Makers of photomasks, sensors and display samples etch, clean and rinse square glass substrates in open wet benches. No carrier standard covers a 140 mm square, and single handling is slow and chips edges. They need an open cassette that carries a batch from tank to tank.

An operator loads it from above with plastic tweezers. A robot then lowers it into hydrofluoric acid, buffered oxide etch, sulfuric acid and pure water in turn. Liquid must reach both faces of every substrate and run off when the cassette is lifted. Nothing may contaminate the baths, so metal is ruled out, even enclosed.

The robot has two parallel, horizontal round bars along the row. They close in from the sides, then rise. Above 140 °C they are left free to spread outward. Between lifts the cassette stands on a flat tank floor.

This is a premium product: purity and safe holding come before price. It is made in small lots. The maker is a plastics fabricator for wet benches, with sawing, welding, sheet forming, turning, milling and pressing, and outside suppliers for moulding, stock shapes, fasteners, seals and springs.

| Item | Target or limit |
|---|---|
| Volume | 100 a year |
| Batch | 18 glass squares, 140 mm, 0.5 to 1.2 mm thick |
| Gap between neighbouring glass faces | 7 mm or more, even if they lean |
| Contact with the glass | within 10 mm of its edges |
| Side play, room temperature | 2 mm at most |
| Level of the full row, room temperature | within 1.5 mm |
| Top of the glass | not above the frame |
| Room in the tank | 300 x 300 mm, 190 mm high |
| Mass, full | 4 kg at most |
| Baths | 20 to 120 °C; short runs to 200 °C without losing a substrate |
| Lifting bars | 10 mm across, 231.5 mm between centres |

## Design

**What the baths and the robot ask**

A 1.2 mm glass square weighs 140 x 140 x 1.2 mm x 2.5 g/cm³ = 59 g, so 18 of them weigh 10.4 N; I take 10.5 N. The other load cases are the lift by the robot and heat, which moves a plastic frame far more than glass.

Hydrofluoric acid rules out quartz, and hot sulfuric acid rules out PEEK. Polypropylene and PVDF are too soft or past their limit at 200 °C. PTFE meets all four liquids and serves to 250 °C. It is soft, it creeps, and it grows about 4% from 20 to 250 °C. Those three facts shape the rest. Every piece is PTFE, so the joints grow together.

**A frame of rods, because a block wastes 22 kg**

PTFE does not flow when molten, so it can't be injection moulded. PFA can, but 100 a year won't carry a tool of this size. Milling the cassette from one block would start with 263 x 261 x 164 mm, or 25 kg, for a 2.3 kg frame.

I build it from two end plates joined by five rods: two side rods, one bottom bar and two tie rods. Sides and bottom stay open to the liquid. Slotted side walls would also hold the glass, but they would shade its edges from the flow.

**Three grooves for each substrate**

Each square stands in a groove on either side and a notch below. The side rods sit at about half the height of the glass, 153 mm apart between centres. Their ring grooves have a 12 mm root, so the roots are 141 mm apart and the glass has 1 mm of side play.

The rod's diameter is limited from both sides:
- **Too thin:** the frame grows away from the glass. I check at 250 °C, in case a bath overheats. With 29 mm rods, a substrate against one root overlaps the other rod by 7.5 mm cold and a little over 2 mm at 250 °C. A 25 mm rod would leave less than 0.5 mm, all of it in the groove's flare.
- **Too thick:** the groove walls cover more glass. At 29 mm they reach (29 − 12) / 2 = 8.5 mm in from the edge.

The slots are 1.6 mm wide at 11 mm pitch. Two seated 0.5 mm substrates that lean toward each other still leave 7.8 mm between their top edges.

**Catching a leaning substrate**

On its way down a substrate is guided only by the side grooves, over about 24 mm of height. A 0.5 mm one has 1.1 mm of play there, so 63.5 mm lower, at the top of the bar, it can be 1.1 / 24.3 x 63.5 = 2.9 mm off its place. The notch mouth is 6.5 mm wide and catches 3.0 mm either way. A 6 mm mouth would catch only 2.75 mm, and the glass would land on the flat between notches.

**A bar that stays level**

The bottom bar carries all the glass. A round 20 mm rod with ring grooves 6 mm deep would keep only an 8 mm core at each slot, with a second moment of 201 mm⁴. A rectangular bar, 18 wide and 20 high, is notched only from above and keeps 18 x 14 mm, or 4,100 mm⁴. A metal core would be stiffer, but the brief forbids it.

With its own weight the bar carries 12 N. Taken as 14 mm high all along, evenly loaded and free at its ends, at 500 MPa, it sags 5 x 12 x 234³ / (384 x 500 x 4,100), about 1 mm. The real bar is deeper between notches and held at its ends, so it will sag less at first, but creep adds to that. Its underside is 9.5 mm above the tank floor.

The notch floors are 23.5 mm above the tank floor, which puts the top of the glass at 163.5 mm. The plates are 164 mm high.

**Ears for the lifting bars**

Full, the cassette weighs 2.3 + 1.06 kg, or 33 N, so each of four ears carries 8.3 N. A flat ledge would let a bar slide out. Each ear therefore has a round-topped notch 12 mm wide, with an outer lip and a 3 mm lead-in.

The notch centres are 230 mm apart cold, slightly inside the robot's 231.5 mm. That leaves 1.75 mm inside each bar, which the growing frame uses up at about 140 °C, where the robot frees its bars. The price is only 0.25 mm on the outside when cold. The bars then bear off centre on the round tops, and also push each ear outward with about 8.3 x 0.75 / 0.66 = 9 N.

A 15 mm tie rod close above each pair of notches keeps the ears at their spacing.

**Joints that don't trust a plastic thread**

PTFE threads relax, so screws alone would let the frame rack. Each rod end is pressed 0.1 mm tight into a socket 6 mm deep, and this carries the shear. The bar's socket is oblong, 15 x 13 mm, so the bar can't turn.

An M8 PTFE screw in each end only keeps the plate on. If the plates held the bar's ends rigidly, their moment would be 12 x 234 / 12 = 234 N·mm. The bar would pivot on the plate's lower edge, 9.5 mm below the screw, and pull the screw with about 25 N. Its shank yields near 36.6 mm² x 10 MPa = 370 N cold.

The plate's thickness adds up from the joint: 6 mm socket, 2.5 mm web and 5 mm counterbore make 13.5 mm. The screw head is 0.1 mm tight in the counterbore, which locks it and keeps the bath from passing it.

Behind the screw's tip, a 6 mm drain faces the feet. It is open to the bath, so liquid can enter there, but it can also run out. The tapped hole has to end before the bar's first notch, whose floor is only 2 mm above the screw's axis, and the drain before the side rod's first groove. Together they take up most of the 23.5 mm between each plate and its outer slot.

**How the pieces are cut**

At 100 sets a year everything is machined from pressed and sintered stock, with no moulds to pay off.
- **End plates:** milled from sheet, sockets and outline from the inner face, counterbores from the outer. Inside corners are round to suit the cutter. Three windows let liquid through and save about 0.26 kg a plate.
- **Side rods:** turned with a tailstock, with all grooves cut from one datum. The pattern is symmetric, so either end fits either plate.
- **Bottom bar:** milled, with a 60° cutter for the notch flanks.
- **Tie rods:** ground rod with machined ends.
- **Screws:** turned, with a milled slot. A bought screw would not have the tight head.

Only PTFE sheet, strip and rod are bought.

**Putting it together**

1. Lay one plate with its sockets up.
2. Press in the bar, notches toward the top edge, then the four rods, drains toward the feet.
3. Turn this over and run in five screws.
4. Press on the second plate and run in its screws.
5. Tighten lightly and crosswise on a flat table.
6. Try dummy substrates in the first, middle and last slots.

**Check against the brief**

| Target | Verdict |
|---|---|
| 100 a year | Met: machined in small lots, no moulds |
| 18 squares, 0.5 to 1.2 mm | Met at nominal size: 1.6 mm slots; the notch mouth still has to be widened for the thinnest glass |
| 7 mm between neighbours | Met: 7.8 mm at the worst lean |
| Contact within 10 mm | Met: 8.5 mm |
| Side play 2 mm | Met: 1 mm |
| Row level within 1.5 mm | Not shown yet: about 1 mm before creep; the lasting sag is to be measured after hot runs |
| Glass not above the frame | Met, by 0.5 mm, when seated flat |
| 300 x 300 x 190 mm | Met: 263 x 261 x 164 mm |
| 4 kg full | Met: 3.4 kg |
| 120 °C, short runs to 200 °C | Overlap met by calculation; hot sag to be tested |
| Lifting bars | Met at nominal size: 10 mm bars enter 12 mm notches, with only 0.25 mm to spare outside when cold; the spacing of lips and bars still needs tolerances that fit this |
| No metal | Met: every piece is PTFE; how much acid the joints carry into the next bath is to be tested |
| Liquid reaches both faces and runs off | To be tested: sides and bottom are open, but drops may stay in the drains and screw recesses |
| Cost | Not costed |

Four weak spots remain:
- Lifted out of a 120 °C bath, the bar sags more than it does cold; how much is to be tested. Long loaded runs above 140 °C will leave a lasting bow. If the cooled row is more than 1.5 mm out of level, the bar must be made deeper.
- The thinnest glass enters its notch with only 0.1 mm to spare. A side groove cut 0.1 mm too wide uses that up (1.2 / 24.3 x 63.5 = 3.1 mm), so the notch mouth must be widened before release.
- Gravity alone keeps the substrates in, so the robot's highest lowering speed has to be found with 0.5 mm glass and agreed with the buyer.
- The screws need light retightening after the first hot runs. Press fits in PTFE relax too, so how long the joints and screw heads stay tight is to be tested.

design.py (build123d, millimetres) builds the pieces and their assembly, and ends with product, the parts list, where each made piece names the folder of its shop programs. Its other words: bodies: what moves as one, the first standing still; joins: how the copies of a body hold; order: each copy with the way it comes from, and how far; carries: the load of its use; yearly: how many are made in a year; spec: the ratings, loads, sizes and flows of such a product.

FILE: design.py
"""PTFE wet-bench cassette for 18 square substrates, with hook ears for a robot."""
from math import atan2, cos, degrees, radians, sin, tan

from build123d import *


# In every piece x runs across the cassette, y up from its feet and z along its rods.

# Slots, for substrates 0.5 to 1.2 thick
SUBSTRATE = 140
SLOTS, PITCH = 18, 11
SLOT_W = 1.6
SIDE_PLAY = 1  # substrate between the groove roots
SPAN = 234  # between the plates
SLOT_Z = [(i - (SLOTS - 1) / 2) * PITCH for i in range(SLOTS)]

# End plate
PLATE_W, PLATE_H, PLATE_T = 263, 164, 13.5
TOP_R = 5
BODY_X, SHOULDER_Y = 109, 64
FOOT_X, FOOT_W, FOOT_H = 54, 17.5, 12
ROOT_R = 4  # inside corners of the feet
EAR_Y = 129
HOOK_W, HOOK_TOP, HOOK_LEAD = 12, 142.5, 3  # takes the robot's lifting bar
UPPER_WINDOW = (68, 33)
UPPER_X, UPPER_Y = 48, 126.5
LOWER_WINDOW = (92, 47)
LOWER_Y = 57.5
WINDOW_R = 8
WINDOWS = [((-UPPER_X, UPPER_Y), UPPER_WINDOW), ((UPPER_X, UPPER_Y), UPPER_WINDOW), ((0, LOWER_Y), LOWER_WINDOW)]

# Rods and bar
# A substrate that lies against one groove root overlaps the other rod by 7.5 cold and 2.4 at 250 C
SIDE_D, SIDE_X, SIDE_Y = 29, 76.5, 93
GROOVE_D = 2 * SIDE_X - SUBSTRATE - SIDE_PLAY  # at the root
GROOVE_MOUTH, GROOVE_ANGLE = 3, 90  # lead-in, included angle
TIE_D, TIE_X, TIE_Y = 15, 110.5, 150.5
BAR_W, BAR_H, BAR_R = 18, 20, 2
BAR_Y, BAR_TOP = 21.5, 8  # its screws' axis, and its top above that
NOTCH_DEPTH = 6  # a seated substrate ends below the plates' top edges
NOTCH_MOUTH, NOTCH_ANGLE = 6.5, 60  # wide enough for the thinnest substrate at its full lean
SIDE_AT = [(-SIDE_X, SIDE_Y), (SIDE_X, SIDE_Y)]
TIE_AT = [(-TIE_X, TIE_Y), (TIE_X, TIE_Y)]
BAR_AT = (0, BAR_Y)
SCREW_AT = [BAR_AT, *SIDE_AT, *TIE_AT]

# Joints: pressed ends take the load and keep the frame square, the screws keep the plates on
SIDE_SOCKET, TIE_SOCKET, SOCKET_DEPTH = 20, 12, 6
BAR_SOCKET, BAR_SOCKET_R = (15, 13), 3.5  # oblong, so that the bar can't turn
ROUND_SOCKETS = [(SIDE_AT, SIDE_SOCKET), (TIE_AT, TIE_SOCKET)]
SOCKET_BREAK = 0.3  # clears the radius at a spigot's root
TIGHT = 0.1  # interference of spigots, tenons and screw heads
END_GAP = 0.1  # over a socket's floor, so that the shoulder seats
CHAMFER = 0.5  # spigots, tenons and screw heads
SPIGOT_L = SOCKET_DEPTH - END_GAP
ROD_L = SPAN + 2 * SPIGOT_L

# Screw: M8, with a low slotted head that is tight in its counterbore, which locks it and shuts the bath out
THREAD_D, THREAD_PITCH, SCREW_L, THREAD_L = 8, 1.25, 20, 18
TIP_CHAMFER = 1
CBORE_D, CBORE_DEPTH = 14, 5
HEAD_D, HEAD_H = CBORE_D + TIGHT, 3.5
DRIVE_W, DRIVE_DEPTH = 2, 1.8
CLEAR_D = 8.8  # clears the radius under the head
TAP_DEPTH, CORE_D, CORE_DEPTH = 19.5, 6.8, 23.5
DRAIN_D, DRAIN_FROM_END = 6, 23  # too wide for liquid to hang in it
DRAIN_Z = [side * (ROD_L / 2 - DRAIN_FROM_END) for side in (-1, 1)]

TIP = degrees(atan2(SHOULDER_Y, BODY_X - FOOT_X))
POSE = Rot(X=TIP) * Pos(Y=FOOT_X) * Plane.YZ.location


def lead_in(mouth, angle):
    """How deep the flare of a slot reaches."""
    return (mouth - SLOT_W) / 2 / tan(radians(angle / 2))


def slot_section(floor, top, mouth, angle):
    """Corners of a slot with its lead-in, as (y, z)."""
    half = [(floor, SLOT_W / 2), (top - lead_in(mouth, angle), SLOT_W / 2), (top, mouth / 2)]
    return [(y, -z) for y, z in half] + half[::-1]


def plate_outline(root_r=ROOT_R):
    """Sloping sides, two feet and two hook ears."""
    lip_x, heel_x = BODY_X + HOOK_W, FOOT_X - FOOT_W
    hook_y = HOOK_TOP - HOOK_W / 2
    with BuildSketch() as outline:
        with BuildLine():
            Polyline((0, FOOT_H), (heel_x, FOOT_H), (heel_x, 0), (FOOT_X, 0), (FOOT_X, FOOT_H),
                     (BODY_X, SHOULDER_Y), (BODY_X, hook_y))
            ThreePointArc((BODY_X, hook_y), (BODY_X + HOOK_W / 2, HOOK_TOP), (lip_x, hook_y))
            Polyline((lip_x, hook_y), (lip_x, EAR_Y + HOOK_LEAD), (lip_x + HOOK_LEAD, EAR_Y),
                     (PLATE_W / 2, EAR_Y), (PLATE_W / 2, PLATE_H), (0, PLATE_H))
            mirror(about=Plane.YZ)
        make_face()
        fillet(outline.vertices().group_by(Axis.Y)[1], root_r)
    return outline.sketch


def bar_seat(over=0):
    """The section of the bar's socket or, oversize, of its tenon."""
    with BuildSketch() as seat:
        RectangleRounded(*(size + over for size in BAR_SOCKET), BAR_SOCKET_R + over / 2)
    return seat.sketch


def make_end_plate():
    """The inner face is z = 0."""
    outline, socket = plate_outline(), bar_seat()
    with BuildPart() as plate:
        extrude(outline, amount=PLATE_T, dir=(0, 0, 1))
        fillet(plate.edges().filter_by(Axis.X).group_by(Axis.Y)[-1], TOP_R)
        # Sockets for the rods and the bar
        with BuildSketch():
            for places, d in ROUND_SOCKETS:
                with Locations(*places):
                    Circle(d / 2)
            with Locations(BAR_AT):
                add(socket)
        extrude(amount=SOCKET_DEPTH, mode=Mode.SUBTRACT)
        chamfer(plate.faces().sort_by(Axis.Z)[0].inner_wires().edges(), SOCKET_BREAK)
        with BuildSketch():
            for centre, size in WINDOWS:
                with Locations(centre):
                    RectangleRounded(*size, WINDOW_R)
        extrude(amount=PLATE_T, mode=Mode.SUBTRACT)
        with Locations(Plane.XY.offset(PLATE_T)), Locations(*SCREW_AT):
            CounterBoreHole(CLEAR_D / 2, CBORE_D / 2, CBORE_DEPTH)
    return plate.part


def tap_ends(blank):
    """An M8 thread in each end, and behind the screw's tip a drain that opens toward the feet"""
    with BuildPart() as tapped:
        add(blank)
        with Locations(Pos(Z=ROD_L / 2), Rot(Y=180) * Pos(Z=ROD_L / 2)):
            CounterBoreHole(CORE_D / 2, THREAD_D / 2, TAP_DEPTH, CORE_DEPTH)
        with BuildSketch(Plane.XZ), Locations(*[(0, z) for z in DRAIN_Z]):
            Circle(DRAIN_D / 2)
        extrude(amount=SIDE_D, mode=Mode.SUBTRACT)
    return tapped.part


def round_rod(d, socket):
    """A rod with a tapped spigot at each end."""
    with BuildPart() as rod:
        Cylinder(d / 2, SPAN)
        Cylinder((socket + TIGHT) / 2, ROD_L)
        rims = rod.edges().filter_by(GeomType.CIRCLE).sort_by(Axis.Z)
        chamfer([rims[0], rims[-1]], CHAMFER)
    return tap_ends(rod.part)


def make_tie_rod():
    return round_rod(TIE_D, TIE_SOCKET)


def make_side_rod():
    blank = round_rod(SIDE_D, SIDE_SOCKET)
    with BuildPart() as rod:
        add(blank)
        with BuildSketch(Plane.YZ), GridLocations(0, PITCH, 1, SLOTS):
            Polygon(*slot_section(GROOVE_D / 2, SIDE_D / 2, GROOVE_MOUTH, GROOVE_ANGLE), align=None)
        revolve(axis=Axis.Z, mode=Mode.SUBTRACT)
    return rod.part


def make_bottom_bar():
    """The screws' axis is z."""
    tenon = bar_seat(TIGHT)
    with BuildPart() as bar:
        # Tenons
        extrude(tenon, amount=ROD_L / 2, both=True)
        chamfer(bar.faces().filter_by(Axis.Z).edges(), CHAMFER)
        with BuildSketch(), Locations((0, BAR_TOP - BAR_H / 2)):
            RectangleRounded(BAR_W, BAR_H, BAR_R)
        extrude(amount=SPAN / 2, both=True)
        with BuildSketch(Plane.YZ), GridLocations(0, PITCH, 1, SLOTS):
            Polygon(*slot_section(BAR_TOP - NOTCH_DEPTH, BAR_TOP, NOTCH_MOUTH, NOTCH_ANGLE), align=None)
        extrude(amount=BAR_W, both=True, mode=Mode.SUBTRACT)
    return tap_ends(bar.part)


def make_screw():
    """The head bears on z = 0."""
    with BuildPart() as screw:
        with BuildSketch():
            Circle(HEAD_D / 2)
        extrude(amount=HEAD_H)
        chamfer(screw.edges().filter_by(GeomType.CIRCLE), CHAMFER)
        with BuildSketch():
            Circle(THREAD_D / 2)
        extrude(amount=-SCREW_L)
        chamfer(screw.edges().sort_by(Axis.Z)[0], TIP_CHAMFER)
        with BuildSketch(Plane.XY.offset(HEAD_H)):
            Rectangle(2 * HEAD_D, DRIVE_W)
        extrude(amount=-DRIVE_DEPTH, mode=Mode.SUBTRACT)
    return screw.part


if __name__ == "__main__":
    plate, side_rod, tie_rod = make_end_plate(), make_side_rod(), make_tie_rod()
    bar, screw = make_bottom_bar(), make_screw()
    ends = [POSE * Rot(Y=turn) * Pos(Z=SPAN / 2) for turn in (180, 0)]
    assembly = Compound(children=[
        *[end * plate for end in ends],  # End plate
        *[POSE * Pos(*at) * side_rod for at in SIDE_AT],  # Side rod
        *[POSE * Pos(*at) * tie_rod for at in TIE_AT],  # Tie rod
        POSE * Pos(*BAR_AT) * bar,  # Bottom bar-1
        *[end * Pos(*at, PLATE_T - CBORE_DEPTH) * screw for end in ends for at in SCREW_AT],  # Screw
    ])

PTFE = {"material": "PTFE", "finish": "white plastic"}
M8 = {"d": THREAD_D, "pitch": THREAD_PITCH}
TAPPED = [{**M8, "male": False, "from": [0, 0, s * ROD_L / 2], "to": [0, 0, s * (ROD_L / 2 - TAP_DEPTH)]} for s in (-1, 1)]
PLATES = ["End plate-1", "End plate-2"]
RODS = ["Bottom bar-1", "Side rod-1", "Side rod-2", "Tie rod-1", "Tie rod-2"]
SCREWS = [f"Screw-{i + 1}" for i in range(2 * len(SCREW_AT))]
TOWARD_FEET = [0, sin(radians(TIP)), -cos(radians(TIP))]
HOOKS = [(plate, (POSE * Pos(side * (BODY_X + HOOK_W / 2), HOOK_TOP, end * (SPAN + PLATE_T) / 2)).position)
         for plate, end in zip(PLATES, (-1, 1)) for side in (-1, 1)]

product = {
    "name": "PTFE cassette for 18 square substrates, 140 x 140 mm",
    "yearly": 100,
    "pieces": {
        "End plate": {"folder": "end_plate", **PTFE},
        "Side rod": {"folder": "side_rod", **PTFE, "threads": TAPPED},
        "Tie rod": {"folder": "tie_rod", **PTFE, "threads": TAPPED},
        "Bottom bar": {"folder": "bottom_bar", **PTFE, "threads": TAPPED},
        "Screw": {"folder": "screw", **PTFE,
                  "threads": [{**M8, "male": True, "from": [0, 0, THREAD_L - SCREW_L], "to": [0, 0, -SCREW_L]}]},
    },
    "bodies": {"frame": PLATES + RODS + SCREWS},
    "joins": [*[[rod, plate, "press"] for plate in PLATES for rod in RODS],
              *[[screw, PLATES[i // len(SCREW_AT)], "press"] for i, screw in enumerate(SCREWS)]],
    "order": [
        {"put": PLATES[:1]},
        {"put": RODS, "from": [1, 0, 0], "travel": 20},
        {"put": SCREWS[:len(SCREW_AT)], "from": [-1, 0, 0], "travel": 40},
        {"put": PLATES[1:], "from": [1, 0, 0], "travel": 20},
        {"put": SCREWS[len(SCREW_AT):], "from": [1, 0, 0], "travel": 40},
    ],
    "carries": [{"on": ["Bottom bar-1"], "newtons": 10.5, "way": TOWARD_FEET}],
    "spec": {
        # Neither mate has a standard; the lifting bars are the user's, taken as 10 across at 231.5 centres
        # and free to spread in baths over 140 C
        "mates": [["Side rod-1", "square substrate slots 140"], ["Side rod-2", "square substrate slots 140"],
                  ["Bottom bar-1", "square substrate slots 140"],
                  ["End plate-1", "robot lifting bar 10"], ["End plate-2", "robot lifting bar 10"]],
        # The full cassette, 33 N, hangs by its four ears
        "loads": [{"on": plate, "newtons": 8.3, "way": [-v for v in TOWARD_FEET], "at": list(at)} for plate, at in HOOKS],
        "wetted": PLATES + RODS + SCREWS,
        "meets": ["HF", "buffered oxide etch", "H2SO4", "DI water"],
        "wafer": SUBSTRATE,  # the side of a square substrate, not a diameter
        "range_c": [20, 250],  # the frame grows 4% over this range
        "grams": 2300,
    },
}
